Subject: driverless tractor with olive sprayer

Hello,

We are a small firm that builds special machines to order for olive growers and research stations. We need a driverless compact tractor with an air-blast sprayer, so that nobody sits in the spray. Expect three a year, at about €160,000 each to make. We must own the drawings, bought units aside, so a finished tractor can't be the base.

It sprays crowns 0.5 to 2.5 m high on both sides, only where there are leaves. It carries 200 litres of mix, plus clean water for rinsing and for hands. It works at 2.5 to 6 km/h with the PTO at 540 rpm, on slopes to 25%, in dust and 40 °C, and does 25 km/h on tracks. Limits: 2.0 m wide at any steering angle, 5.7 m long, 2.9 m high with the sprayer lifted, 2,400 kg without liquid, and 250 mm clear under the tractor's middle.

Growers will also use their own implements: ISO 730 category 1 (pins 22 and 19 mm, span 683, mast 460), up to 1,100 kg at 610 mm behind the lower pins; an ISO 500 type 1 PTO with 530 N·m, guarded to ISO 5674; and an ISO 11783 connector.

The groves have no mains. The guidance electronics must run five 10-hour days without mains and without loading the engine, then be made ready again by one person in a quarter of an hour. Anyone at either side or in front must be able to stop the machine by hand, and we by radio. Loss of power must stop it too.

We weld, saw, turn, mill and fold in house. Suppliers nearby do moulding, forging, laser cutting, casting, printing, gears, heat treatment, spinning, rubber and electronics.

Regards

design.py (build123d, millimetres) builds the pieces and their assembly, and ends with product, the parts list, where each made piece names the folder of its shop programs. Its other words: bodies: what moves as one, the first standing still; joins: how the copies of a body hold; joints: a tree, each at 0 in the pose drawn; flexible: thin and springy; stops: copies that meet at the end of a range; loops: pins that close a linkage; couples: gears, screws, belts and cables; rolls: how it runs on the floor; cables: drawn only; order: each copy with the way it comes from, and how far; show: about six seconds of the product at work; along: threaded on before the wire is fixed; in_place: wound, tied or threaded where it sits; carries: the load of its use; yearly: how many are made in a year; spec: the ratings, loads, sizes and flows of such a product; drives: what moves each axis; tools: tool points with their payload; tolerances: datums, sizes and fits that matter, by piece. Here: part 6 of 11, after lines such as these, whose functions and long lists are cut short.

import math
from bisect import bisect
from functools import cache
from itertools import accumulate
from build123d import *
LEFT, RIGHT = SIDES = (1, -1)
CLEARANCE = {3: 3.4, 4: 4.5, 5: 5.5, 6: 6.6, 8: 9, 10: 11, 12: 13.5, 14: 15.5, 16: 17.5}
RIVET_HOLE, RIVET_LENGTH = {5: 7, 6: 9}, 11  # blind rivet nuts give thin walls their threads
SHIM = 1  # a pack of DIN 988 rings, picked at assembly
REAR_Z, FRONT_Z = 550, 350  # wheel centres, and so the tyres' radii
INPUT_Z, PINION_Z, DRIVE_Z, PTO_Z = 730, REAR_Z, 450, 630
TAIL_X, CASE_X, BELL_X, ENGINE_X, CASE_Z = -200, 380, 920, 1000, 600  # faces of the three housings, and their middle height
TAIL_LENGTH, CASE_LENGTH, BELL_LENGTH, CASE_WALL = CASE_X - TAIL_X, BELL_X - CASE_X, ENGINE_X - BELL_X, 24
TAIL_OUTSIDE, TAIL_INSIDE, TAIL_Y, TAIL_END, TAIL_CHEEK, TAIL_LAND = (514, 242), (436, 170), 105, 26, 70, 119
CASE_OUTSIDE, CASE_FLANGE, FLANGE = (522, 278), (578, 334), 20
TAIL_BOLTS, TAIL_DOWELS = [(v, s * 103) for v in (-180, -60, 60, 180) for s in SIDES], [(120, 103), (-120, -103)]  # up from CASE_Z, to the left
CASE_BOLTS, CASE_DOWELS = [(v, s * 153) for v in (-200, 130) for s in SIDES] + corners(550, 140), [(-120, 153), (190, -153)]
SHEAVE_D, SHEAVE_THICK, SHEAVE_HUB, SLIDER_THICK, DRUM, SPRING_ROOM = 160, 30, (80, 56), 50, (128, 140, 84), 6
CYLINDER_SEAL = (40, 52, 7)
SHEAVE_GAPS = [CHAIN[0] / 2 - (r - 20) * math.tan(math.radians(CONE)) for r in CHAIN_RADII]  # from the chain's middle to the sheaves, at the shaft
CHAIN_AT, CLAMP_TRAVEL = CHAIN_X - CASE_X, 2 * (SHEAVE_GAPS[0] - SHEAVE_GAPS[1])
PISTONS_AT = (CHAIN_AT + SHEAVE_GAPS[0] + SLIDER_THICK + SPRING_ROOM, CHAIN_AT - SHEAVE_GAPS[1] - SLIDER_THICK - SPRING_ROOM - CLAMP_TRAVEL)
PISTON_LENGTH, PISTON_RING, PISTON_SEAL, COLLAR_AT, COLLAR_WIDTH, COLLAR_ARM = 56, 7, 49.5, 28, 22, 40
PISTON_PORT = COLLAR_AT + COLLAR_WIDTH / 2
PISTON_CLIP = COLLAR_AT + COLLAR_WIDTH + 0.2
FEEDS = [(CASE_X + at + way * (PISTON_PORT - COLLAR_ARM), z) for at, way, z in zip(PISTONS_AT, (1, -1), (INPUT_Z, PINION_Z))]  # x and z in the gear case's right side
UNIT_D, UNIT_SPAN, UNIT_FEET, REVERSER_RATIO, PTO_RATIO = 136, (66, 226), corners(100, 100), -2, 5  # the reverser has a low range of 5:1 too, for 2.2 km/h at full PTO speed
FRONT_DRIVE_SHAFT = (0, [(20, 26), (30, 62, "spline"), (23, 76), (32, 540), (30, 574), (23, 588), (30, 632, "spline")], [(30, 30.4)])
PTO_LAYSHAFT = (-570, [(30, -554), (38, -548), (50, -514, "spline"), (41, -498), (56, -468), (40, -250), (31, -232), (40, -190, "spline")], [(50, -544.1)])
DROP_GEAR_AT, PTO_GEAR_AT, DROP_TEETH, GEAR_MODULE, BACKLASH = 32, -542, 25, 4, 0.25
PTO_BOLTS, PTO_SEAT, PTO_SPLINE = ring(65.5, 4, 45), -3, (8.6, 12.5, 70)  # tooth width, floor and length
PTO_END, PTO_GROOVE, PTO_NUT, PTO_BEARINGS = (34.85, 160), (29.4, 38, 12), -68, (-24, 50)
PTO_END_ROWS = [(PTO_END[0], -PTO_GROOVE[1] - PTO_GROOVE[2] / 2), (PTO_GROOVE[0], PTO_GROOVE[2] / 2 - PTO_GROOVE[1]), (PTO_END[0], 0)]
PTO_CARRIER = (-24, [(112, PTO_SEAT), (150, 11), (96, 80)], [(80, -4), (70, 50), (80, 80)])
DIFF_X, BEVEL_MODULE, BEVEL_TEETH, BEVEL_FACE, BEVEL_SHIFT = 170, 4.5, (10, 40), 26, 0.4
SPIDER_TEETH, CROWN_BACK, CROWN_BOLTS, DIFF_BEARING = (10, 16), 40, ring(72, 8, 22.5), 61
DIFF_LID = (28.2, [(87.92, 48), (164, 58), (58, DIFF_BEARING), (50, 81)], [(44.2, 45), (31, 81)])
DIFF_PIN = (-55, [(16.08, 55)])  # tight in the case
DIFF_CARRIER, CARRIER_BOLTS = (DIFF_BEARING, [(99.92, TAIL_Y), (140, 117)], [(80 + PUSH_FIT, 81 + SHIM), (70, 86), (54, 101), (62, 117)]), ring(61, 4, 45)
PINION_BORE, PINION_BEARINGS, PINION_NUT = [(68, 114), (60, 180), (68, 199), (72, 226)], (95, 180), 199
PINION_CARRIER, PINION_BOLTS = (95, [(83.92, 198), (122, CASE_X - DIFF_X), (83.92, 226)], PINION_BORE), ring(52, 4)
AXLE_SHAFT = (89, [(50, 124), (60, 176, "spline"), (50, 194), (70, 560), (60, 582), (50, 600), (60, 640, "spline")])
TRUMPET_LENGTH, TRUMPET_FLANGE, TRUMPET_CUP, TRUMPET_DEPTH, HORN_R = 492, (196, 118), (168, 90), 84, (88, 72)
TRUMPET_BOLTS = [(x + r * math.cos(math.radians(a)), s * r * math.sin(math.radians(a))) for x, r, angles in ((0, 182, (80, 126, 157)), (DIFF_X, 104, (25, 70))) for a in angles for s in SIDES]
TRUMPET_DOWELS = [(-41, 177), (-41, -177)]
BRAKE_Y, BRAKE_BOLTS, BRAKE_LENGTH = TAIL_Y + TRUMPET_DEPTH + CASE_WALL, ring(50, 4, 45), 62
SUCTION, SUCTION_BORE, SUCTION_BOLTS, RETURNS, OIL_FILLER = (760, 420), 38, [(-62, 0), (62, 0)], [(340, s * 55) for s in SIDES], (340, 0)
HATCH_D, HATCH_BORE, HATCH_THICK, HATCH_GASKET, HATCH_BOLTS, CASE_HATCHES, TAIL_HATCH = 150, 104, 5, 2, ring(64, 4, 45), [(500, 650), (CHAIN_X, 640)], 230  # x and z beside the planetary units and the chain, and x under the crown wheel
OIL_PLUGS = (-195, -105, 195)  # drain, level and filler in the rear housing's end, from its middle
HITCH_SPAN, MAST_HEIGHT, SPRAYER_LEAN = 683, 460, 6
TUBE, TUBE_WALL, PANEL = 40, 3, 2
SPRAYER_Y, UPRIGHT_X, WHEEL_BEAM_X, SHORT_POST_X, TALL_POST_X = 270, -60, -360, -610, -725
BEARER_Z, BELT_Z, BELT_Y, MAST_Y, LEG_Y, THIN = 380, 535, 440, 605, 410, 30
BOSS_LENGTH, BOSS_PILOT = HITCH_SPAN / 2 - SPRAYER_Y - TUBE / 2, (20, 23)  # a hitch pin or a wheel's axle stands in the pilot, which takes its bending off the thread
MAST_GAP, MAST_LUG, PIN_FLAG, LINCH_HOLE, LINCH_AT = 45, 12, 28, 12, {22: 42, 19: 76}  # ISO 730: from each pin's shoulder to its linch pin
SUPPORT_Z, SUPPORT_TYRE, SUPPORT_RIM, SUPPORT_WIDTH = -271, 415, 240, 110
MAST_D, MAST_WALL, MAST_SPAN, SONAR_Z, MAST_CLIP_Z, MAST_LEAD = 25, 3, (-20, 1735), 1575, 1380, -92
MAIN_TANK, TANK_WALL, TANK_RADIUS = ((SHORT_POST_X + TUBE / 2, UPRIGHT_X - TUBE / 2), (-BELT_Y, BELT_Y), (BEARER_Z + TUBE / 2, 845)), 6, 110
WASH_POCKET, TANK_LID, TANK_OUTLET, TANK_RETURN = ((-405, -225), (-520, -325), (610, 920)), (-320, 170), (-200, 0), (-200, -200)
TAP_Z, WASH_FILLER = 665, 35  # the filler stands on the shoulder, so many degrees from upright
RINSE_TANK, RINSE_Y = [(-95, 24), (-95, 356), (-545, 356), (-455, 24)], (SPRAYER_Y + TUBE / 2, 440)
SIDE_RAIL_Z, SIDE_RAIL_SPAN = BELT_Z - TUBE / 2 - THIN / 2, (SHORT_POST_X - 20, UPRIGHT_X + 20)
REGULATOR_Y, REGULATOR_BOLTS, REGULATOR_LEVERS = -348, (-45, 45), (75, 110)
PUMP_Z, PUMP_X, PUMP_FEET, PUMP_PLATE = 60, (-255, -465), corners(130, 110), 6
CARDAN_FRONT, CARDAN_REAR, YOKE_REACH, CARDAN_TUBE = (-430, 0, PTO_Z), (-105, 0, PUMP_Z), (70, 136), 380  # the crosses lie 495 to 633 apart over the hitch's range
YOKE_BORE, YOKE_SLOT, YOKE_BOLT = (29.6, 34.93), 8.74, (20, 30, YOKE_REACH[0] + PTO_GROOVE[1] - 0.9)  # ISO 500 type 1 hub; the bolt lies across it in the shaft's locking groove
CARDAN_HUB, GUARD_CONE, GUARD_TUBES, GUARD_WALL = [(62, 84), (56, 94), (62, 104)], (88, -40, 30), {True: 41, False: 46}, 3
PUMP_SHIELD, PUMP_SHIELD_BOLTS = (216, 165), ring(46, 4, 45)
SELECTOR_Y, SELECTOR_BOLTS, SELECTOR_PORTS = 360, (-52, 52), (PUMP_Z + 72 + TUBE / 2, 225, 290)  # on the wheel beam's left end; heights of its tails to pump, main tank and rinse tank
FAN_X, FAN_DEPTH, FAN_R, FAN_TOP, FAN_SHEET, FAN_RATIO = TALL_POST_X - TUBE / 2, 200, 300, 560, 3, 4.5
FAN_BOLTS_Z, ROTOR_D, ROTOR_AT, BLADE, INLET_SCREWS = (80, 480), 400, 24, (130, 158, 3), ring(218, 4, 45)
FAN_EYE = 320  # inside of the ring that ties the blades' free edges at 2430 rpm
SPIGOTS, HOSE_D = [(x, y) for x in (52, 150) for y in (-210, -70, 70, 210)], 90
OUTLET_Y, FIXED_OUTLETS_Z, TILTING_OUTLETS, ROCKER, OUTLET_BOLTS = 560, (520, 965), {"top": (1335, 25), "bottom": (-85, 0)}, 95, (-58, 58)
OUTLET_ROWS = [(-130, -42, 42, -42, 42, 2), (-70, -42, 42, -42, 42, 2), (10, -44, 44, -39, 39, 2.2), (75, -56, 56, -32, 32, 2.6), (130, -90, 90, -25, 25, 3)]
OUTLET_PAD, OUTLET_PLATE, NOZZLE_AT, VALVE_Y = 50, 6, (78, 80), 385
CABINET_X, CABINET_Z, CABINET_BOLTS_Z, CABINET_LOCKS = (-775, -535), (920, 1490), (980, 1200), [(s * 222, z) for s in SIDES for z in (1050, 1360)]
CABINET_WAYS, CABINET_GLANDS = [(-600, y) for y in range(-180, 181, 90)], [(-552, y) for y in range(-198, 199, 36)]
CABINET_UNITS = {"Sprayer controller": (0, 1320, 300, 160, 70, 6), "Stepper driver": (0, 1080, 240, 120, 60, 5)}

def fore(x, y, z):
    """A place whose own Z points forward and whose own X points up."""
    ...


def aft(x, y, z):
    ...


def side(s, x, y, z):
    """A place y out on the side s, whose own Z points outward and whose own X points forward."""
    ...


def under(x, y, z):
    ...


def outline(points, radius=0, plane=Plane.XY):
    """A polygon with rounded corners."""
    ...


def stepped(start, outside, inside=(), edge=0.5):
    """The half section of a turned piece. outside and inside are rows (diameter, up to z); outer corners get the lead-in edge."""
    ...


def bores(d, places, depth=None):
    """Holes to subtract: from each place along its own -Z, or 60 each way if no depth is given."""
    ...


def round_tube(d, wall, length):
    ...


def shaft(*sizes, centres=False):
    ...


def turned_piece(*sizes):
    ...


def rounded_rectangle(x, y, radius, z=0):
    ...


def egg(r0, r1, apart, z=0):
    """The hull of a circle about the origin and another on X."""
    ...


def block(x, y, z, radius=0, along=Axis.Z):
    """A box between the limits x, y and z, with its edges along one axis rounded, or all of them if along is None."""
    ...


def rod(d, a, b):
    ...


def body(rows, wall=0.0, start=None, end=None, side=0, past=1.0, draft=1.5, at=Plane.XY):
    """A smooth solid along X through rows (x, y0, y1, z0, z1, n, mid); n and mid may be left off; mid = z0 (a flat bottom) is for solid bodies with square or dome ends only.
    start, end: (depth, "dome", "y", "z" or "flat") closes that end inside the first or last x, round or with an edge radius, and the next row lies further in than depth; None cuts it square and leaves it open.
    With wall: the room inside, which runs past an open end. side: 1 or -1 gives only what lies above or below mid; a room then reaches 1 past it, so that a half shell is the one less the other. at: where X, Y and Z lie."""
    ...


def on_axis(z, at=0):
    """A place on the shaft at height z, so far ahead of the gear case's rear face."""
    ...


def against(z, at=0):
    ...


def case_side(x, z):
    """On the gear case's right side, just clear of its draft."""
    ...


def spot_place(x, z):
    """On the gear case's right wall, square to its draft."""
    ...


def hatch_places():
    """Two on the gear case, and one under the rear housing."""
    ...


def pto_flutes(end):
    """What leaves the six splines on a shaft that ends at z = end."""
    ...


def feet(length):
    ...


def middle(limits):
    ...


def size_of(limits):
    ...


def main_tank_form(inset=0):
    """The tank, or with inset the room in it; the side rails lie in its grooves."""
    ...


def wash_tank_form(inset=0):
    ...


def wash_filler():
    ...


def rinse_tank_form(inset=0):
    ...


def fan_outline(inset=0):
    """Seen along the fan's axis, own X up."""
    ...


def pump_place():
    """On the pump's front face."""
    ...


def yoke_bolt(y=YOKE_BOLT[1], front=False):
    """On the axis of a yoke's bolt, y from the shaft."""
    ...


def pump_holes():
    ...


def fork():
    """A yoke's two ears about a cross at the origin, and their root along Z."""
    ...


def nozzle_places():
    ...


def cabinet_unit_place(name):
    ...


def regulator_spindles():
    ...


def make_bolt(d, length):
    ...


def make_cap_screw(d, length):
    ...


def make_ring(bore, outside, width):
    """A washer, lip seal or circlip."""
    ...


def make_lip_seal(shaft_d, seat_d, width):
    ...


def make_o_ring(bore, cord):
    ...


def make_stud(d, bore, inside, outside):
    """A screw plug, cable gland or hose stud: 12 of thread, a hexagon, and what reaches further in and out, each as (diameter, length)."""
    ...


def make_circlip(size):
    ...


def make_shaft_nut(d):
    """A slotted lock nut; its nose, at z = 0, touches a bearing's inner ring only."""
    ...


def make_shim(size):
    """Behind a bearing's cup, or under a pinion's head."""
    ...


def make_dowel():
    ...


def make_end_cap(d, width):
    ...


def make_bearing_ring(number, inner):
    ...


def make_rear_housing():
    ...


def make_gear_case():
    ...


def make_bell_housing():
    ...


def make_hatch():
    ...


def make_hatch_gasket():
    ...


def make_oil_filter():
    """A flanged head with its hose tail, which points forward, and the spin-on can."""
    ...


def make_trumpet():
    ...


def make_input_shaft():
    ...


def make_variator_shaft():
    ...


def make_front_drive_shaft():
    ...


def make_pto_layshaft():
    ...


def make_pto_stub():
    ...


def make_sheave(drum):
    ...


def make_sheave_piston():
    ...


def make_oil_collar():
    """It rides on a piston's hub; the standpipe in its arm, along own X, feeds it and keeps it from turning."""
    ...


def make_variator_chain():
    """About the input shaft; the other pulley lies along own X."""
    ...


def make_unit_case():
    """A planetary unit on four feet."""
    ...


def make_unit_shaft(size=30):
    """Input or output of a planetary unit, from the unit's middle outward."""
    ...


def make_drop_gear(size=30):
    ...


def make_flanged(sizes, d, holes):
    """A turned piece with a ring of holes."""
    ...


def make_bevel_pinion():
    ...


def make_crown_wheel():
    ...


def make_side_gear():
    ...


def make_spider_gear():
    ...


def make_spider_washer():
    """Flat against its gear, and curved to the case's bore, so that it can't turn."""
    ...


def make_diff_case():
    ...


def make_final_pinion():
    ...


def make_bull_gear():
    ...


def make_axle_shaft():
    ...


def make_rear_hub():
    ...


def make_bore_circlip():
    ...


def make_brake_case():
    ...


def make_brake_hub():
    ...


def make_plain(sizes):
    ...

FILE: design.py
def make_hitch_pin(d):
    """Category 1. The lower pin is screwed into its boss and stays there; the top pin has a head, with a flag and peg that keep it from turning."""
    (pilot, deep), end = BOSS_PILOT, LINCH_AT[d] + 16
    with BuildPart() as p:
        if d == 22:
            revolve(stepped(-deep - 17, [(16, 1 - deep), (pilot, 0), (d - 0.1, end)]), Axis.Z)
        else:
            revolve(stepped(-10, [(30, 0), (d - 0.1, end)]), Axis.Z)
            add([block((-9, 9), (0, PIN_FLAG + 9), (-6, 0), 4), rod(10, (0, PIN_FLAG, -1), (0, PIN_FLAG, MAST_LUG - 2))])
        add(bores(LINCH_HOLE, [side(LEFT, 0, 0, LINCH_AT[d])]), mode=Mode.SUBTRACT)
    return p.part


def make_linch_ring(wire=2.5):
    """It folds down round the hitch pin's end."""
    with BuildPart() as p:
        with Locations((0, 2.75, 8)):
            Torus(15, wire / 2)
    return p.part


def make_linch_pin():
    """It goes in along own -Y."""
    with BuildPart() as p:
        add([rod(LINCH_HOLE - 1, (0, 11, 0), (0, -31, 0)), block((-7, 7), (11, 23), (-6, 13), 2, Axis.Y)])
        add(make_linch_ring(2.6), mode=Mode.SUBTRACT)
    return p.part


@cache
def make_mast_lug():
    with BuildPart() as p:
        extrude(outline([(UPRIGHT_X + TUBE / 2, BELT_Z + 18), (UPRIGHT_X + TUBE / 2, MAST_HEIGHT - 10), (-12, MAST_HEIGHT - 30), (30, MAST_HEIGHT - 18), (24, MAST_HEIGHT + 30), (-15, BELT_Z + 18)], 5, Plane.XZ), MAST_LUG / 2, both=True)
        add(bores(19.3, [side(LEFT, 0, 0, MAST_HEIGHT)]) + bores(10.2, [side(LEFT, 0, 0, MAST_HEIGHT + PIN_FLAG)]), mode=Mode.SUBTRACT)
    return p.part


@cache
def make_mast():
    with BuildPart() as p:
        add(round_tube(MAST_D, MAST_WALL, size_of(MAST_SPAN)))
        add(bores(CLEARANCE[6], [fore(0, 0, SONAR_Z - MAST_SPAN[0])]), mode=Mode.SUBTRACT)
    return p.part


@cache
def make_mast_cap():
    bore = MAST_D - 2 * MAST_WALL
    return turned_piece(-14, [*((bore + (0.8 if z % 4 else -2), z) for z in range(-10, 1, 2)), (38, 10)], (), 0)


@cache
def make_mast_clip():
    """A screwed collar with an eye for the sonar's lead."""
    with BuildPart() as p:
        add([make_ring(MAST_D - 0.02, MAST_D + 12, 34), block((MAST_LEAD - UPRIGHT_X - 9, -MAST_D / 2 - 2), (-8, 8), (4, 30), 3)])
        add(bores(8, [(MAST_LEAD - UPRIGHT_X, 0)]), mode=Mode.SUBTRACT)
    return p.part


@cache
def make_sonar():
    """Own Z points back from the mast, own Y along its beam."""
    with BuildPart() as p:
        add([block((-22, 22), (-22, 22), (0, 20), 5), rod(66, (0, -34, 42), (0, 34, 42))])
        add([rod(52, (0, s * 30, 42), (0, s * 35, 42)) for s in SIDES] + bores(6, [under(0, 0, 0)], 16), mode=Mode.SUBTRACT)
    return p.part


@cache
def make_side_rail():
    with BuildPart() as p:
        add(round_tube(THIN, 3, size_of(SIDE_RAIL_SPAN)))
        add(bores(CLEARANCE[8], [fore(0, 0, x - SIDE_RAIL_SPAN[0]) for x in (UPRIGHT_X, SHORT_POST_X)]), mode=Mode.SUBTRACT)
    return p.part


@cache
def make_support_rim():
    with BuildPart() as p:
        r, w = SUPPORT_RIM / 2, SUPPORT_WIDTH / 2 - 8
        half = [(10.05, w + 6), (24, w + 6), (28, 14), (r - 26, 8), (r - 14, w - 6), (r - 12, w), (r, w), (r, w - 6), (r - 8, w - 10)]
        revolve(outline(half + [(x, -z) for x, z in half[::-1]], plane=Plane.XZ), Axis.Z)
    return p.part


@cache
def make_support_tyre():
    r, w, tread = SUPPORT_RIM / 2, SUPPORT_WIDTH / 2, SUPPORT_TYRE / 2
    with BuildPart() as p:
        with BuildSketch(Plane.XZ):
            with BuildLine():
                Polyline((r, w - 14), (r - 8, w - 18), (r - 8, 18 - w), (r, 14 - w))
                for s in SIDES:
                    ThreePointArc((r, s * (w - 14)), (r + 42, s * w), (tread - 10, s * (w - 16)))
                ThreePointArc((tread - 10, w - 16), (tread, 0), (tread - 10, 16 - w))
            make_face()
            with Locations(*[(tread, z) for z in (-21, -7, 7, 21)]):
                Rectangle(16, 4, mode=Mode.SUBTRACT)
        revolve(axis=Axis.Z)
    return p.part


@cache
def make_main_tank():
    with BuildPart() as p:
        add(main_tank_form())
        add(main_tank_form(TANK_WALL), mode=Mode.SUBTRACT)
        add(bores(200, [(*TANK_LID, MAIN_TANK[2][1])], 10) + bores(25, [under(*TANK_OUTLET, MAIN_TANK[2][0])], 10) + bores(16, [(*TANK_RETURN, MAIN_TANK[2][1])], 10), mode=Mode.SUBTRACT)
    return p.part


@cache
def make_wash_tank():
    with BuildPart() as p:
        add(wash_tank_form())
        add(wash_tank_form(TANK_WALL - 2), mode=Mode.SUBTRACT)
        add(bores(16, [side(RIGHT, middle(WASH_POCKET[0]), BELT_Y, TAP_Z)], 10) + bores(25, [wash_filler()], 10), mode=Mode.SUBTRACT)
    return p.part


@cache
def make_rinse_tank():
    with BuildPart() as p:
        add(rinse_tank_form())
        add(rinse_tank_form(TANK_WALL - 1), mode=Mode.SUBTRACT)
        add(bores(25, [fore(RINSE_TANK[0][0], -middle(RINSE_Y), 290)], 10) + bores(16, [side(LEFT, -200, -RINSE_Y[0], 70)], 10), mode=Mode.SUBTRACT)
    return p.part


@cache
def make_tank_lid():
    return turned_piece(-18, [(198, -12), (201.2, -TANK_WALL - 1), (199.6, 0), (236, 16), (90, 24)], [(193, 10), (6, 24)], 0.5)


@cache
def make_tap():
    with BuildPart() as p:
        add([turned_piece(-14, [(13.6, -10), (12.6, 0), (28, 34)], (), 0.3), rod(13, (0, 0, 22), (0, -34, 22)), block((-30, 30), (12, 20), (16, 28), 3)])
    return p.part


@cache
def make_regulator():
    """Pressure regulator, section valves and filter; it stands on the beam at z = 0."""
    with BuildPart() as p:
        add([block((-20, 30), (-60, 60), (0, 46), 8), rod(56, (12, 0, 40), (12, 0, 120)), rod(40, (16, -20, 70), (16, 125, 70)), rod(62, (56, -10, 40), (56, -10, -100)), rod(30, (10, -10, 22), (56, -10, 22))])
        add(bores(8, [under(0, y, 0) for y in REGULATOR_BOLTS], 20) + bores(12, regulator_spindles(), 16), mode=Mode.SUBTRACT)
    return p.part


@cache
def make_regulator_knob():
    return turned_piece(-15, [(12, 0), (22, 14), (46, 66)], (), 1)


@cache
def make_regulator_lever():
    with BuildPart() as p:
        add([rod(12, (-15, 0, 0), (1, 0, 0)), rod(30, (0, 0, 0), (12, 0, 0)), block((4, 12), (-9, 9), (0, 95), 3)])
    return p.part


@cache
def make_suction_valve():
    """Its lever lets the pump draw from the main tank or the rinse tank, never both, or shuts both. The filter's bowl has the drain cock; the origin is under its foot."""
    pump, main, rinse = SELECTOR_PORTS
    with BuildPart() as p:
        add([block((-20, 20), (SELECTOR_BOLTS[0] - 10, SELECTOR_BOLTS[1] + 10), (0, 6), 6), block((-14, 14), (-20, 20), (5, 42)), turned_piece(40, [(76, pump - 30), (82, pump + 30), (60, rinse - 30), (14, rinse)], (), 3)])
        add([rod(34, (0, 0, pump), (76, 0, pump)), rod(22, (60, 0, pump), (60, -44, pump)), rod(22, (0, 0, main), (62, 0, main)), rod(18, (0, 0, 56), (-62, 0, 56))])
        add([rod(24, (0, 0, main), (0, 44, main)), block((-10, 10), (40, 48), (main - 12, main + 90), 3)])
        add(bores(CLEARANCE[6], [(0, y, 6) for y in SELECTOR_BOLTS], 6), mode=Mode.SUBTRACT)
    return p.part


@cache
def make_pump_plate():
    with BuildPart() as p:
        extrude(rounded_rectangle(170, 150, 10), PUMP_PLATE)
        add(bores(CLEARANCE[8], PUMP_FEET), mode=Mode.SUBTRACT)
    return p.part


@cache
def make_pump_body():
    """Two opposed diaphragm heads and an air vessel; the origin is on its shaft."""
    half, foot = size_of(PUMP_X) / 2, PUMP_PLATE - TUBE / 2 - PUMP_Z
    with BuildPart() as p:
        add([rod(120, (-half, 0, 0), (half, 0, 0)), block((-82, 82), (-72, 72), (foot, foot + 26), 10), rod(96, (0, -150, 0), (0, 150, 0)), *(rod(136, (0, s * 125, 0), (0, s * 175, 0)) for s in SIDES)])
        add([rod(44, (0, 0, 40), (0, 0, 110)), Pos(0, 0, 150) * Solid.make_sphere(55), rod(32, (60, -150, 72), (60, 150, 72)), block((20, 76), (-20, 20), (40, 80))])
        add([rod(35.1, (-half, 0, 0), (half, 0, 0))] + bores(8, pump_holes(), 20), mode=Mode.SUBTRACT)
    return p.part


@cache
def make_pump_shaft():
    """Own Z points forward from the pump's middle: ISO 500 type 1 in front, and the gearbox's spline behind."""
    front, back = CARDAN_REAR[0] - YOKE_REACH[0] - middle(PUMP_X), FAN_X + UNIT_SPAN[1] - 38 - middle(PUMP_X)
    with BuildPart() as p:
        add(shaft(back, [(30, back + 46, "spline"), (35, size_of(PUMP_X) / 2), *((d, front + z) for d, z in PTO_END_ROWS)]))
        add(pto_flutes(front), mode=Mode.SUBTRACT)
    return p.part


@cache
def make_end_yoke():
    (start, end), (x, y, z) = YOKE_REACH, YOKE_BOLT
    with BuildPart() as p:
        add([fork(), rod(58, (0, 0, 60), (0, 0, end)), block((6, x + 14), (-y, y), (z - 13, z + 13), 6, Axis.Y)])
        with BuildSketch(Plane.XY.offset(start - 0.1)):
            with PolarLocations(0, 3, 0, 180):
                Rectangle(YOKE_BORE[1], YOKE_SLOT)
            Circle(YOKE_BORE[1] / 2, mode=Mode.INTERSECT)
            Circle(YOKE_BORE[0] / 2)
        extrude(amount=end, mode=Mode.SUBTRACT)
        add([rod(10.2, (x, y, z), (x, -10, z)), rod(10, (x, 0, z), (x, -y, z))], mode=Mode.SUBTRACT)
    return p.part


@cache
def make_cardan_cross():
    with BuildPart() as p:
        add([Solid.make_sphere(19), rod(18, (-42, 0, 0), (42, 0, 0)), rod(18, (0, -42, 0), (0, 42, 0))])
        add([rod(24, (-29.9, 0, 0), (29.9, 0, 0)), rod(24, (0, -29.9, 0), (0, 29.9, 0))])
    return p.part


@cache
def make_cardan_tube(outer):
    """The groove in its hub carries the guard."""
    with BuildPart() as p:
        add([fork(), turned_piece(62, CARDAN_HUB), rod(60, (0, 0, 100), (0, 0, CARDAN_TUBE)) if outer else block((-18, 18), (-18, 18), (100, CARDAN_TUBE + 10), 5)])
        if outer:
            add(block((-18.1, 18.1), (-18.1, 18.1), (98, CARDAN_TUBE), 5), mode=Mode.SUBTRACT)
    return p.part


@cache
def make_cardan_guard(front):
    """Cone, bearing ring and tube; the rear half's tube slides over the front half's."""
    (r, mouth, knee), tube, wall, ((hub, z0), (groove, z1), (_, z2)) = GUARD_CONE, GUARD_TUBES[front], GUARD_WALL, CARDAN_HUB
    ring_of = [(hub / 2 + 0.2, z2), (hub / 2 + 0.2, z1 - 0.2), (groove / 2 + 0.2, z1 - 0.2), (groove / 2 + 0.2, z0 + 0.2), (hub / 2 + 0.2, z0 + 0.2), (hub / 2 + 0.2, z0 - 6)]
    with BuildPart() as p:
        revolve(outline([(r - wall, mouth), (r, mouth), (r, knee), (54, z0), (54, z2), (tube, z2), (tube, CARDAN_TUBE), (tube - wall, CARDAN_TUBE), (tube - wall, z2), *ring_of, (54, z0 - 6), (r - wall, knee - 1)], plane=Plane.XZ), Axis.Z)
    return p.part


@cache
def make_pump_shield():
    """A bowl round the rear yoke; a bung shuts the hole through which the yoke's bolt is driven."""
    wide, deep = PUMP_SHIELD
    with BuildPart() as p:
        extrude(rounded_rectangle(wide, wide, 68), deep)
        extrude(rounded_rectangle(wide - 2 * GUARD_WALL, wide - 2 * GUARD_WALL, 68 - GUARD_WALL, GUARD_WALL), deep, mode=Mode.SUBTRACT)
        add(bores(50, [(0, 0)]) + bores(CLEARANCE[8], PUMP_SHIELD_BOLTS) + bores(25, [pump_place().inverse() * yoke_bolt(wide / 2)], 10), mode=Mode.SUBTRACT)
    return p.part


@cache
def make_fan_plate(front):
    with BuildPart() as p:
        add(Solid.extrude(fan_outline(), (0, 0, FAN_SHEET)))
        if front:
            add(bores(34, [(0, 0)]) + bores(CLEARANCE[10], UNIT_FEET) + bores(CLEARANCE[8], [(z - PUMP_Z, s * SPRAYER_Y) for z in FAN_BOLTS_Z for s in SIDES]), mode=Mode.SUBTRACT)
        else:
            add(bores(ROTOR_D + 12, [(0, 0)]) + bores(RIVET_HOLE[6], INLET_SCREWS) + bores(25, [(z - PUMP_Z, s * SPRAYER_Y) for z in FAN_BOLTS_Z for s in SIDES]), mode=Mode.SUBTRACT)
    return p.part


@cache
def make_fan_wrapper():
    with BuildPart() as p:
        add(Solid.extrude(fan_outline(3), (0, 0, FAN_DEPTH)))
        add(Solid.extrude(fan_outline(5), (0, 0, FAN_DEPTH)), mode=Mode.SUBTRACT)
    return p.part


@cache
def make_fan_top():
    with BuildPart() as p:
        extrude(Pos(-FAN_DEPTH / 2 - FAN_SHEET, 0) * rounded_rectangle(FAN_DEPTH + 2 * FAN_SHEET, 2 * FAN_R, 3), FAN_SHEET)
        add(bores(HOSE_D - 10, [(-x, y) for x, y in SPIGOTS]), mode=Mode.SUBTRACT)
    return p.part


@cache
def make_inlet_guard():
    with BuildPart() as p:
        with BuildSketch():
            Circle(ROTOR_D / 2 + 30)
            for r in range(24, FAN_EYE // 2, 11):
                for k in range(4):
                    SlotArc(Edge.make_circle(r, start_angle=90 * k + 400 / r, end_angle=90 * (k + 1) - 400 / r), 8, mode=Mode.SUBTRACT)
        extrude(amount=2)
        add(bores(CLEARANCE[6], INLET_SCREWS), mode=Mode.SUBTRACT)
    return p.part


@cache
def make_fan_blade():
    with BuildPart() as p:
        extrude(outline([(0, 0), (BLADE[0], 0), (BLADE[0], BLADE[1]), (50, BLADE[1]), (0, 70)], 2, Plane.XZ), BLADE[2] / 2, both=True)
    return p.part


@cache
def make_outlet_bracket():
    with BuildPart() as p:
        extrude(Pos(-18, 0) * rounded_rectangle(114, 140, 10), OUTLET_PLATE)
        add(bores(6, [(0, y) for y in OUTLET_BOLTS]) + bores(20, [(0, 0)]) + [block((0, 60), (-10, 10), (-1, 9))], mode=Mode.SUBTRACT)
    return p.part


@cache
def make_rocker():
    with BuildPart() as p:
        extrude(Rot(0, 0, 90) * egg(52, 22, ROCKER + OUTLET_BOLTS[1]), OUTLET_PLATE)
        add(bores(6, [(0, ROCKER + y) for y in OUTLET_BOLTS]) + bores(CLEARANCE[6], [(-40, -10), (40, -10)]), mode=Mode.SUBTRACT)
    return p.part


@cache
def make_tilt_motor():
    """Worm box and stepper, on the bracket's front at z = 0."""
    with BuildPart() as p:
        add([block((-28, 28), (-68, 68), (0, 6), 10), block((-32, 32), (-36, 36), (4, 96), 8), block((-120, -30), (-28, 28), (40, 96), 5, Axis.X)])
        add(bores(CLEARANCE[6], [(0, y) for y in OUTLET_BOLTS]) + bores(16.1, [(0, 0, 60)], 61), mode=Mode.SUBTRACT)
    return p.part


@cache
def make_tilt_disc():
    """The worm box's output, from the rocker's front."""
    with BuildPart() as p:
        revolve(stepped(0, [(110, 8), (16, 70)]), Axis.Z)
        add(bores(6, [(-40, -10), (40, -10)]) + bores(12, [(0, ROCKER + OUTLET_BOLTS[0])]), mode=Mode.SUBTRACT)
    return p.part

@cache
def make_outlet():
    """A hose spigot that flares into an upright slit, with a pad and two nozzle sockets."""
    with BuildPart() as p:
        add(body(OUTLET_ROWS, draft=0))
        add([block((-26, 26), (-68, 68), (OUTLET_PAD - 8, OUTLET_PAD), 10), block((-22, 22), (-22, 22), (20, OUTLET_PAD - 4), 6), rod(22, (NOZZLE_AT[0], -NOZZLE_AT[1], 0), (NOZZLE_AT[0], NOZZLE_AT[1], 0))])
        add(body(OUTLET_ROWS, 3, draft=0), mode=Mode.SUBTRACT)
        add(bores(CLEARANCE[6], [(0, y, OUTLET_PAD) for y in OUTLET_BOLTS], 8) + bores(6.4, nozzle_places(), 20), mode=Mode.SUBTRACT)
    return p.part


@cache
def make_nozzle():
    with BuildPart() as p:
        add([turned_piece(-16, [(8, 0), (20, 34)], (), 1), rod(15, (-22, 0, 22), (32, 0, 22)), rod(22, (24, 0, 24), (36, 0, 24))])
    return p.part


@cache
def make_solenoid_valve():
    with BuildPart() as p:
        add([turned_piece(-10, [(6, 0), (34, 24), (16, 28), (38, 66)], (), 1), rod(16, (0, -52, 13), (0, 52, 13)), block((16, 40), (-13, 13), (34, 62), 3)])
    return p.part


@cache
def make_cabinet():
    y = SPRAYER_Y - TUBE / 2
    with BuildPart() as p:
        add(block(CABINET_X, (-y, y), CABINET_Z, 6, Axis.X))
        add([block((CABINET_X[0] + 2, CABINET_X[1] - 8), (2 - y, y - 2), (CABINET_Z[0] + 2, CABINET_Z[1] - 2)), block((CABINET_X[1] - 9, 0), (40 - y, y - 40), (CABINET_Z[0] + 25, CABINET_Z[1] - 25))], mode=Mode.SUBTRACT)
        add(bores(CLEARANCE[8], [side(s, TALL_POST_X, y, z) for s in SIDES for z in CABINET_BOLTS_Z], 3) + bores(5, [fore(CABINET_X[1], *k) for k in CABINET_LOCKS], 9), mode=Mode.SUBTRACT)
        add(bores(CLEARANCE[6], [cabinet_unit_place(n) * f * Pos(0, 0, 3) for n, u in CABINET_UNITS.items() for f in feet(u[2])], 4), mode=Mode.SUBTRACT)
        add(bores(25, [under(*w, CABINET_Z[0]) for w in CABINET_WAYS], 3), mode=Mode.SUBTRACT)
        add([under(*g, CABINET_Z[0]) * turned_piece(-1, [(22, 6), (18, 24)], (), 1) for g in CABINET_GLANDS])
    return p.part


@cache
def make_cabinet_door():
    y = SPRAYER_Y - TUBE / 2
    with BuildPart() as p:
        add(block((0, 18), (-y, y), CABINET_Z, 6, Axis.X))
        add(block((-1, 16), (40 - y, y - 40), (CABINET_Z[0] + 20, CABINET_Z[1] - 20)), mode=Mode.SUBTRACT)
        add(bores(CLEARANCE[5], [fore(0, *k) for k in CABINET_LOCKS]), mode=Mode.SUBTRACT)
    return p.part


if __name__ == "__main__":
    assembly = Compound(children=[
        # Rear axle
        aft(CASE_X, 0, CASE_Z) * make_rear_housing(),  # Rear housing-1
        on_axis(INPUT_Z, PTO_LAYSHAFT[0]) * make_bearing_ring("NUP206", False),  # Bearing NUP206 outer-1
        on_axis(INPUT_Z, PTO_LAYSHAFT[0]) * make_bearing_ring("NUP206", True),  # Bearing NUP206 inner-1
        aft(TAIL_X + 10, 0, INPUT_Z) * make_end_cap(62, 7),  # End cap 62-1
        *[aft(TAIL_X, 0, CASE_Z + v) * make_stud(12, 0, (0, 0), (0, 0)) for v in OIL_PLUGS],  # Oil plug
        on_axis(INPUT_Z) * make_pto_layshaft(),  # PTO layshaft-1
        on_axis(INPUT_Z, PTO_GEAR_AT) * make_drop_gear(50),  # PTO gear-1
        on_axis(INPUT_Z, PTO_LAYSHAFT[2][0][1]) * Pos(0, 0, 0.1) * make_circlip(50),  # Circlip 50-1
        aft(TAIL_X, 0, PTO_Z) * make_flanged(PTO_CARRIER, CLEARANCE[8], PTO_BOLTS),  # PTO carrier-1
        aft(TAIL_X, 0, PTO_Z) * Pos(0, 0, PTO_BEARINGS[0]) * make_bearing_ring(32010, False),  # Bearing 32010 outer-1
        aft(TAIL_X, 0, PTO_Z) * Pos(0, 0, PTO_BEARINGS[0]) * make_bearing_ring(32010, True),  # Bearing 32010 inner-1
        aft(TAIL_X, 0, PTO_Z) * Pos(0, 0, PTO_BEARINGS[1]) * make_bearing_ring(32010, False),  # Bearing 32010 outer-2
        aft(TAIL_X, 0, PTO_Z) * Pos(0, 0, PTO_BEARINGS[1]) * make_bearing_ring(32010, True),  # Bearing 32010 inner-2
        aft(TAIL_X, 0, PTO_Z) * Pos(0, 0, 71) * make_lip_seal(58, 80, 8),  # Seal 58x80-1
        aft(TAIL_X, 0, PTO_Z) * make_pto_stub(),  # PTO stub-1
        against(PTO_Z, PTO_GEAR_AT + 30) * make_drop_gear(50),  # PTO gear-2
        aft(TAIL_X, 0, PTO_Z) * under(0, 0, PTO_NUT) * make_shaft_nut(40),  # Shaft nut M40-1
        *[aft(TAIL_X, 0, PTO_Z) * Pos(*b, PTO_CARRIER[1][1][1]) * make_bolt(8, 30) for b in PTO_BOLTS],  # Bolt M8x30
        side(LEFT, DIFF_X, 0, PINION_Z) * make_diff_case(),  # Diff case-1
        side(LEFT, DIFF_X, 0, PINION_Z) * make_crown_wheel(),  # Crown wheel-1
        side(LEFT, DIFF_X, 0, PINION_Z) * Rot(180, 0, 0) * make_side_gear(),  # Side gear-1
        *[side(LEFT, DIFF_X, 0, PINION_Z) * place * make_spider_gear() for place in (fore(0, 0, 0), aft(0, 0, 0))],  # Spider gear
        *[side(LEFT, DIFF_X, 0, PINION_Z) * place * make_spider_washer() for place in (fore(0, 0, 0), aft(0, 0, 0))],  # Spider washer
        side(LEFT, DIFF_X, 0, PINION_Z) * fore(0, 0, 0) * make_plain(DIFF_PIN),  # Diff pin-1
        side(LEFT, DIFF_X, 0, PINION_Z) * make_side_gear(),  # Side gear-2
        side(LEFT, DIFF_X, 0, PINION_Z) * make_flanged(DIFF_LID, CLEARANCE[10], CROWN_BOLTS),  # Diff lid-1
        *[side(LEFT, DIFF_X, 0, PINION_Z) * Pos(*b, 58) * make_bolt(10, 30) for b in CROWN_BOLTS],  # Bolt M10x30
        side(LEFT, DIFF_X, 0, PINION_Z) * Rot(180, 0, 0) * Pos(0, 0, DIFF_BEARING) * make_bearing_ring(32010, False),  # Bearing 32010 outer-3
        side(LEFT, DIFF_X, 0, PINION_Z) * Rot(180, 0, 0) * Pos(0, 0, DIFF_BEARING) * make_bearing_ring(32010, True),  # Bearing 32010 inner-3
        side(LEFT, DIFF_X, 0, PINION_Z) * Pos(0, 0, DIFF_BEARING) * make_bearing_ring(32010, False),  # Bearing 32010 outer-4
        side(LEFT, DIFF_X, 0, PINION_Z) * Pos(0, 0, DIFF_BEARING) * make_bearing_ring(32010, True),  # Bearing 32010 inner-4
        *[side(s, DIFF_X, 81, PINION_Z) * make_shim(80) for s in SIDES],  # Shim 80
        side(LEFT, DIFF_X, 0, PINION_Z) * make_flanged(DIFF_CARRIER, CLEARANCE[8], CARRIER_BOLTS),  # Diff carrier-1
        *[side(LEFT, DIFF_X, 0, PINION_Z) * Pos(*b, 117) * make_bolt(8, 30) for b in CARRIER_BOLTS],  # Bolt M8x30
        side(LEFT, DIFF_X, 0, PINION_Z) * Pos(0, 0, 101) * make_bearing_ring("NUP206", False),  # Bearing NUP206 outer-2
        side(LEFT, DIFF_X, 0, PINION_Z) * Pos(0, 0, 101) * make_bearing_ring("NUP206", True),  # Bearing NUP206 inner-2
        side(LEFT, DIFF_X, 0, PINION_Z) * make_final_pinion(),  # Final pinion-1
        side(LEFT, 0, 0, REAR_Z) * Pos(0, 0, AXLE_SHAFT[0]) * make_bearing_ring("NUP1010", False),  # Bearing NUP1010 outer-1
        side(LEFT, 0, 0, REAR_Z) * Pos(0, 0, AXLE_SHAFT[0]) * make_bearing_ring("NUP1010", True),  # Bearing NUP1010 inner-1
        side(LEFT, 0, 0, REAR_Z) * make_axle_shaft(),  # Axle shaft-1
        side(LEFT, 0, 0, REAR_Z) * make_bull_gear(),  # Bull gear-1
        *[side(LEFT, 0, 0, REAR_Z) * Pos(*d, TAIL_Y - 12) * make_dowel() for d in TRUMPET_DOWELS],  # Dowel
        side(LEFT, 0, 0, REAR_Z) * Pos(0, 0, TAIL_Y) * make_trumpet(),  # Trumpet-1
        side(LEFT, DIFF_X, 0, PINION_Z) * Pos(0, 0, TAIL_Y + TRUMPET_DEPTH) * make_bearing_ring("NUP206", False),  # Bearing NUP206 outer-3
        side(LEFT, DIFF_X, 0, PINION_Z) * Pos(0, 0, TAIL_Y + TRUMPET_DEPTH) * make_bearing_ring("NUP206", True),  # Bearing NUP206 inner-3
        side(LEFT, DIFF_X, 0, PINION_Z) * Pos(0, 0, BRAKE_Y - 7) * make_lip_seal(30, 52, 7),  # Seal 30x52-1
        *[side(LEFT, 0, 0, REAR_Z) * Pos(*b, TAIL_Y + FLANGE) * make_bolt(12, 40) for b in TRUMPET_BOLTS],  # Bolt M12x40
        side(LEFT, 0, 0, REAR_Z) * Pos(0, 0, 560) * make_bearing_ring(6212, False),  # Bearing 6212 outer-1
        side(LEFT, 0, 0, REAR_Z) * Pos(0, 0, 560) * make_bearing_ring(6212, True),  # Bearing 6212 inner-1
        side(LEFT, 0, 0, REAR_Z) * Pos(0, 0, 582) * make_bore_circlip(),  # Bore circlip-1
        side(LEFT, 0, 0, REAR_Z) * Pos(0, 0, 586) * make_lip_seal(80, 110, 10),  # Seal 80x110-1
        side(LEFT, DIFF_X, 0, PINION_Z) * Pos(0, 0, BRAKE_Y) * make_brake_case(),  # Brake case-1
        side(LEFT, DIFF_X, 0, PINION_Z) * Pos(0, 0, BRAKE_Y) * make_brake_hub(),  # Brake hub-1
        *[side(LEFT, DIFF_X, 0, PINION_Z) * Pos(*b, BRAKE_Y + BRAKE_LENGTH) * make_bolt(8, 80) for b in BRAKE_BOLTS],  # Bolt M8x80
        side(LEFT, 0, 0, REAR_Z) * make_rear_hub(),  # Rear hub-1
        side(LEFT, 0, 0, REAR_Z) * Pos(0, 0, 642) * make_ring(CLEARANCE[16], 84, 8),  # Hub washer-1
        side(LEFT, 0, 0, REAR_Z) * Pos(0, 0, 650) * make_bolt(16, 40),  # Bolt M16x40-1
        side(RIGHT, DIFF_X, 0, PINION_Z) * make_flanged(DIFF_CARRIER, CLEARANCE[8], CARRIER_BOLTS),  # Diff carrier-2
        *[side(RIGHT, DIFF_X, 0, PINION_Z) * Pos(*b, 117) * make_bolt(8, 30) for b in CARRIER_BOLTS],  # Bolt M8x30
        side(RIGHT, DIFF_X, 0, PINION_Z) * Pos(0, 0, 101) * make_bearing_ring("NUP206", False),  # Bearing NUP206 outer-4
        side(RIGHT, DIFF_X, 0, PINION_Z) * Pos(0, 0, 101) * make_bearing_ring("NUP206", True),  # Bearing NUP206 inner-4
        side(RIGHT, DIFF_X, 0, PINION_Z) * make_final_pinion(),  # Final pinion-2
        side(RIGHT, 0, 0, REAR_Z) * Pos(0, 0, AXLE_SHAFT[0]) * make_bearing_ring("NUP1010", False),  # Bearing NUP1010 outer-2
        side(RIGHT, 0, 0, REAR_Z) * Pos(0, 0, AXLE_SHAFT[0]) * make_bearing_ring("NUP1010", True),  # Bearing NUP1010 inner-2
        side(RIGHT, 0, 0, REAR_Z) * make_axle_shaft(),  # Axle shaft-2
        side(RIGHT, 0, 0, REAR_Z) * make_bull_gear(),  # Bull gear-2
        *[side(RIGHT, 0, 0, REAR_Z) * Pos(*d, TAIL_Y - 12) * make_dowel() for d in TRUMPET_DOWELS],  # Dowel
        side(RIGHT, 0, 0, REAR_Z) * Pos(0, 0, TAIL_Y) * make_trumpet(),  # Trumpet-2
        side(RIGHT, DIFF_X, 0, PINION_Z) * Pos(0, 0, TAIL_Y + TRUMPET_DEPTH) * make_bearing_ring("NUP206", False),  # Bearing NUP206 outer-5
        side(RIGHT, DIFF_X, 0, PINION_Z) * Pos(0, 0, TAIL_Y + TRUMPET_DEPTH) * make_bearing_ring("NUP206", True),  # Bearing NUP206 inner-5
        side(RIGHT, DIFF_X, 0, PINION_Z) * Pos(0, 0, BRAKE_Y - 7) * make_lip_seal(30, 52, 7),  # Seal 30x52-2
        *[side(RIGHT, 0, 0, REAR_Z) * Pos(*b, TAIL_Y + FLANGE) * make_bolt(12, 40) for b in TRUMPET_BOLTS],  # Bolt M12x40
        side(RIGHT, 0, 0, REAR_Z) * Pos(0, 0, 560) * make_bearing_ring(6212, False),  # Bearing 6212 outer-2
        side(RIGHT, 0, 0, REAR_Z) * Pos(0, 0, 560) * make_bearing_ring(6212, True),  # Bearing 6212 inner-2
        side(RIGHT, 0, 0, REAR_Z) * Pos(0, 0, 582) * make_bore_circlip(),  # Bore circlip-2
        side(RIGHT, 0, 0, REAR_Z) * Pos(0, 0, 586) * make_lip_seal(80, 110, 10),  # Seal 80x110-2
        side(RIGHT, DIFF_X, 0, PINION_Z) * Pos(0, 0, BRAKE_Y) * make_brake_case(),  # Brake case-2
        side(RIGHT, DIFF_X, 0, PINION_Z) * Pos(0, 0, BRAKE_Y) * make_brake_hub(),  # Brake hub-2
        *[side(RIGHT, DIFF_X, 0, PINION_Z) * Pos(*b, BRAKE_Y + BRAKE_LENGTH) * make_bolt(8, 80) for b in BRAKE_BOLTS],  # Bolt M8x80
        side(RIGHT, 0, 0, REAR_Z) * make_rear_hub(),  # Rear hub-2
        side(RIGHT, 0, 0, REAR_Z) * Pos(0, 0, 642) * make_ring(CLEARANCE[16], 84, 8),  # Hub washer-2
        side(RIGHT, 0, 0, REAR_Z) * Pos(0, 0, 650) * make_bolt(16, 40),  # Bolt M16x40-2
        # Transmission
        *[against(CASE_Z, 12) * Pos(d) * make_dowel() for d in TAIL_DOWELS],  # Dowel
        aft(BELL_X, 0, CASE_Z) * make_gear_case(),  # Gear case-1
        *[place * make_hatch_gasket() for place in hatch_places()],  # Hatch gasket
        *[place * Pos(0, 0, HATCH_GASKET) * make_hatch() for place in hatch_places()],  # Hatch
        *[place * Pos(*b, HATCH_GASKET + HATCH_THICK) * make_bolt(8, 20) for place in hatch_places() for b in HATCH_BOLTS],  # Bolt M8x20
        on_axis(INPUT_Z) * make_bearing_ring(6206, False),  # Bearing 6206 outer-1
        on_axis(INPUT_Z) * make_bearing_ring(6206, True),  # Bearing 6206 inner-1
        on_axis(DRIVE_Z) * make_bearing_ring(6204, False),  # Bearing 6204 outer-1
        on_axis(DRIVE_Z) * make_bearing_ring(6204, True),  # Bearing 6204 inner-1
        fore(DIFF_X, 0, PINION_Z) * make_flanged(PINION_CARRIER, CLEARANCE[8], PINION_BOLTS),  # Pinion carrier-1
        fore(DIFF_X, 0, PINION_Z) * Pos(0, 0, PINION_BEARINGS[0]) * make_bearing_ring(32008, False),  # Bearing 32008 outer-1
        fore(DIFF_X, 0, PINION_Z) * Pos(0, 0, PINION_BEARINGS[0]) * make_bearing_ring(32008, True),  # Bearing 32008 inner-1
        fore(DIFF_X, 0, PINION_Z) * make_bevel_pinion(),  # Bevel pinion-1
        fore(DIFF_X, 0, PINION_Z) * Pos(0, 0, PINION_BEARINGS[1]) * make_bearing_ring(32008, False),  # Bearing 32008 outer-2
        fore(DIFF_X, 0, PINION_Z) * Pos(0, 0, PINION_BEARINGS[1]) * make_bearing_ring(32008, True),  # Bearing 32008 inner-2
        fore(DIFF_X, 0, PINION_Z) * Pos(0, 0, PINION_NUT) * make_shaft_nut(40),  # Shaft nut M40-2
        fore(DIFF_X, 0, PINION_Z) * Pos(0, 0, PINION_BEARINGS[0] - SHIM) * make_shim(40),  # Shim 40-1
        fore(DIFF_X, 0, PINION_Z) * Pos(0, 0, 217) * make_lip_seal(35, 72, 8),  # Seal 35x72-1
        *[aft(DIFF_X + PINION_CARRIER[1][0][1], 0, PINION_Z) * Pos(b) * make_bolt(8, 30) for b in PINION_BOLTS],  # Bolt M8x30
        against(PINION_Z, DROP_GEAR_AT + 30) * make_drop_gear(),  # Drop gear-1
        on_axis(PINION_Z, DROP_GEAR_AT + 30) * make_circlip(30),  # Circlip 30-1
        on_axis(DRIVE_Z) * make_front_drive_shaft(),  # Front drive shaft-1
        on_axis(DRIVE_Z, DROP_GEAR_AT) * make_drop_gear(),  # Drop gear-2
        on_axis(DRIVE_Z, FRONT_DRIVE_SHAFT[2][0][1]) * make_circlip(30),  # Circlip 30-2
        on_axis(PINION_Z, CASE_WALL) * make_unit_case(),  # Reverser case-1
        on_axis(PINION_Z, CASE_WALL) * Pos(0, 0, sum(UNIT_SPAN) / 2) * Rot(180, 0, 0) * make_unit_shaft(),  # Reverser output-1
        on_axis(PINION_Z, CASE_WALL) * Pos(0, 0, sum(UNIT_SPAN) / 2) * make_unit_shaft(33),  # Reverser input-1
        *[against(PINION_Z) * Pos(f) * make_cap_screw(10, 45) for f in UNIT_FEET],  # Cap screw M10x45
        against(INPUT_Z) * make_unit_case(),  # PTO clutch case-1
        against(INPUT_Z) * Pos(0, 0, sum(UNIT_SPAN) / 2) * Rot(180, 0, 0) * make_unit_shaft(),  # PTO clutch input-1
        against(INPUT_Z) * Pos(0, 0, sum(UNIT_SPAN) / 2) * make_unit_shaft(40),  # PTO clutch output-1
        *[on_axis(INPUT_Z, CASE_WALL) * Pos(f) * make_cap_screw(10, 45) for f in UNIT_FEET],  # Cap screw M10x45
        *[on_axis(CASE_Z, CASE_WALL) * Pos(b) * make_bolt(12, 45) for b in TAIL_BOLTS],  # Bolt M12x45
        on_axis(INPUT_Z) * make_input_shaft(),  # Input shaft-1
        against(INPUT_Z, CHAIN_AT - SHEAVE_GAPS[0]) * make_sheave(False),  # Fixed sheave-1
        on_axis(PINION_Z) * make_variator_shaft(),  # Variator shaft-1
        against(PINION_Z, CHAIN_AT - SHEAVE_GAPS[1]) * make_sheave(True),  # Sliding sheave-1
        against(PINION_Z, CHAIN_AT - SHEAVE_GAPS[1]) * Pos(0, 0, SLIDER_THICK - 7) * make_lip_seal(*CYLINDER_SEAL),  # Cylinder seal-1
        against(PINION_Z, CHAIN_AT - SHEAVE_GAPS[1]) * Pos(0, 0, SLIDER_THICK) * make_ring(108, 127.6, SPRING_ROOM + CLAMP_TRAVEL),  # Driven sheave spring-1
        against(PINION_Z, PISTONS_AT[1]) * make_sheave_piston(),  # Sheave piston-1
        against(PINION_Z, PISTONS_AT[1]) * Pos(0, 0, PISTON_RING) * make_o_ring(121, 4),  # Piston ring-1
        against(PINION_Z, PISTONS_AT[1]) * Pos(0, 0, PISTON_SEAL - 7) * make_lip_seal(*CYLINDER_SEAL),  # Cylinder seal-2
        against(PINION_Z, PISTONS_AT[1]) * Pos(0, 0, PISTON_PORT) * Rot(0, 0, -90) * make_oil_collar(),  # Oil collar-1
        against(PINION_Z, PISTONS_AT[1]) * Pos(0, 0, PISTON_CLIP) * make_circlip(60),  # Circlip 60-1
        against(PINION_Z, PISTONS_AT[1]) * Pos(0, 0, PISTON_LENGTH) * make_shaft_nut(35),  # Shaft nut M35-1
        on_axis(INPUT_Z, CHAIN_AT) * Rot(0, 0, 180) * make_variator_chain(),  # Variator chain-1
        on_axis(PINION_Z, CHAIN_AT + SHEAVE_GAPS[1]) * make_sheave(False),  # Fixed sheave-2
        on_axis(INPUT_Z, CHAIN_AT + SHEAVE_GAPS[0]) * make_sheave(True),  # Sliding sheave-2
        on_axis(INPUT_Z, CHAIN_AT + SHEAVE_GAPS[0]) * Pos(0, 0, SLIDER_THICK - 7) * make_lip_seal(*CYLINDER_SEAL),  # Cylinder seal-3
        on_axis(INPUT_Z, CHAIN_AT + SHEAVE_GAPS[0]) * Pos(0, 0, SLIDER_THICK) * make_ring(108, 127.6, SPRING_ROOM),  # Driving sheave spring-1
        on_axis(INPUT_Z, PISTONS_AT[0]) * make_sheave_piston(),  # Sheave piston-2
        on_axis(INPUT_Z, PISTONS_AT[0]) * Pos(0, 0, PISTON_RING) * make_o_ring(121, 4),  # Piston ring-2
        on_axis(INPUT_Z, PISTONS_AT[0]) * Pos(0, 0, PISTON_SEAL - 7) * make_lip_seal(*CYLINDER_SEAL),  # Cylinder seal-4
        on_axis(INPUT_Z, PISTONS_AT[0]) * Pos(0, 0, PISTON_PORT) * Rot(0, 0, 90) * make_oil_collar(),  # Oil collar-2
        on_axis(INPUT_Z, PISTONS_AT[0]) * Pos(0, 0, PISTON_CLIP) * make_circlip(60),  # Circlip 60-2
        on_axis(INPUT_Z, PISTONS_AT[0]) * Pos(0, 0, PISTON_LENGTH) * make_shaft_nut(35),  # Shaft nut M35-2
        fore(BELL_X, 0, INPUT_Z) * make_bell_housing(),  # Bell housing-1
        fore(BELL_X + CASE_WALL - 7, 0, INPUT_Z) * make_lip_seal(30, 52, 7),  # Seal 30x52-3
        fore(BELL_X + CASE_WALL - 7, 0, DRIVE_Z) * make_lip_seal(30, 52, 7),  # Seal 30x52-4
        fore(BELL_X, 0, INPUT_Z) * make_bearing_ring("NUP206", False),  # Bearing NUP206 outer-6
        fore(BELL_X, 0, INPUT_Z) * make_bearing_ring("NUP206", True),  # Bearing NUP206 inner-6
        fore(BELL_X, 0, PINION_Z) * make_bearing_ring("NUP206", False),  # Bearing NUP206 outer-7
        fore(BELL_X, 0, PINION_Z) * make_bearing_ring("NUP206", True),  # Bearing NUP206 inner-7
        fore(BELL_X, 0, DRIVE_Z) * make_bearing_ring(6206, False),  # Bearing 6206 outer-2
        fore(BELL_X, 0, DRIVE_Z) * make_bearing_ring(6206, True),  # Bearing 6206 inner-2
        *[aft(BELL_X + 12, 0, CASE_Z) * Pos(d) * make_dowel() for d in CASE_DOWELS],  # Dowel
        *[aft(BELL_X - FLANGE, 0, CASE_Z) * Pos(b) * make_bolt(12, 40) for b in CASE_BOLTS],  # Bolt M12x40
        *[case_side(*feed) * make_stud(18, 9, (12.04, 30), (15, 24)) for feed in FEEDS],  # Hose stud
        spot_place(*SUCTION) * make_oil_filter(),  # Oil filter-1
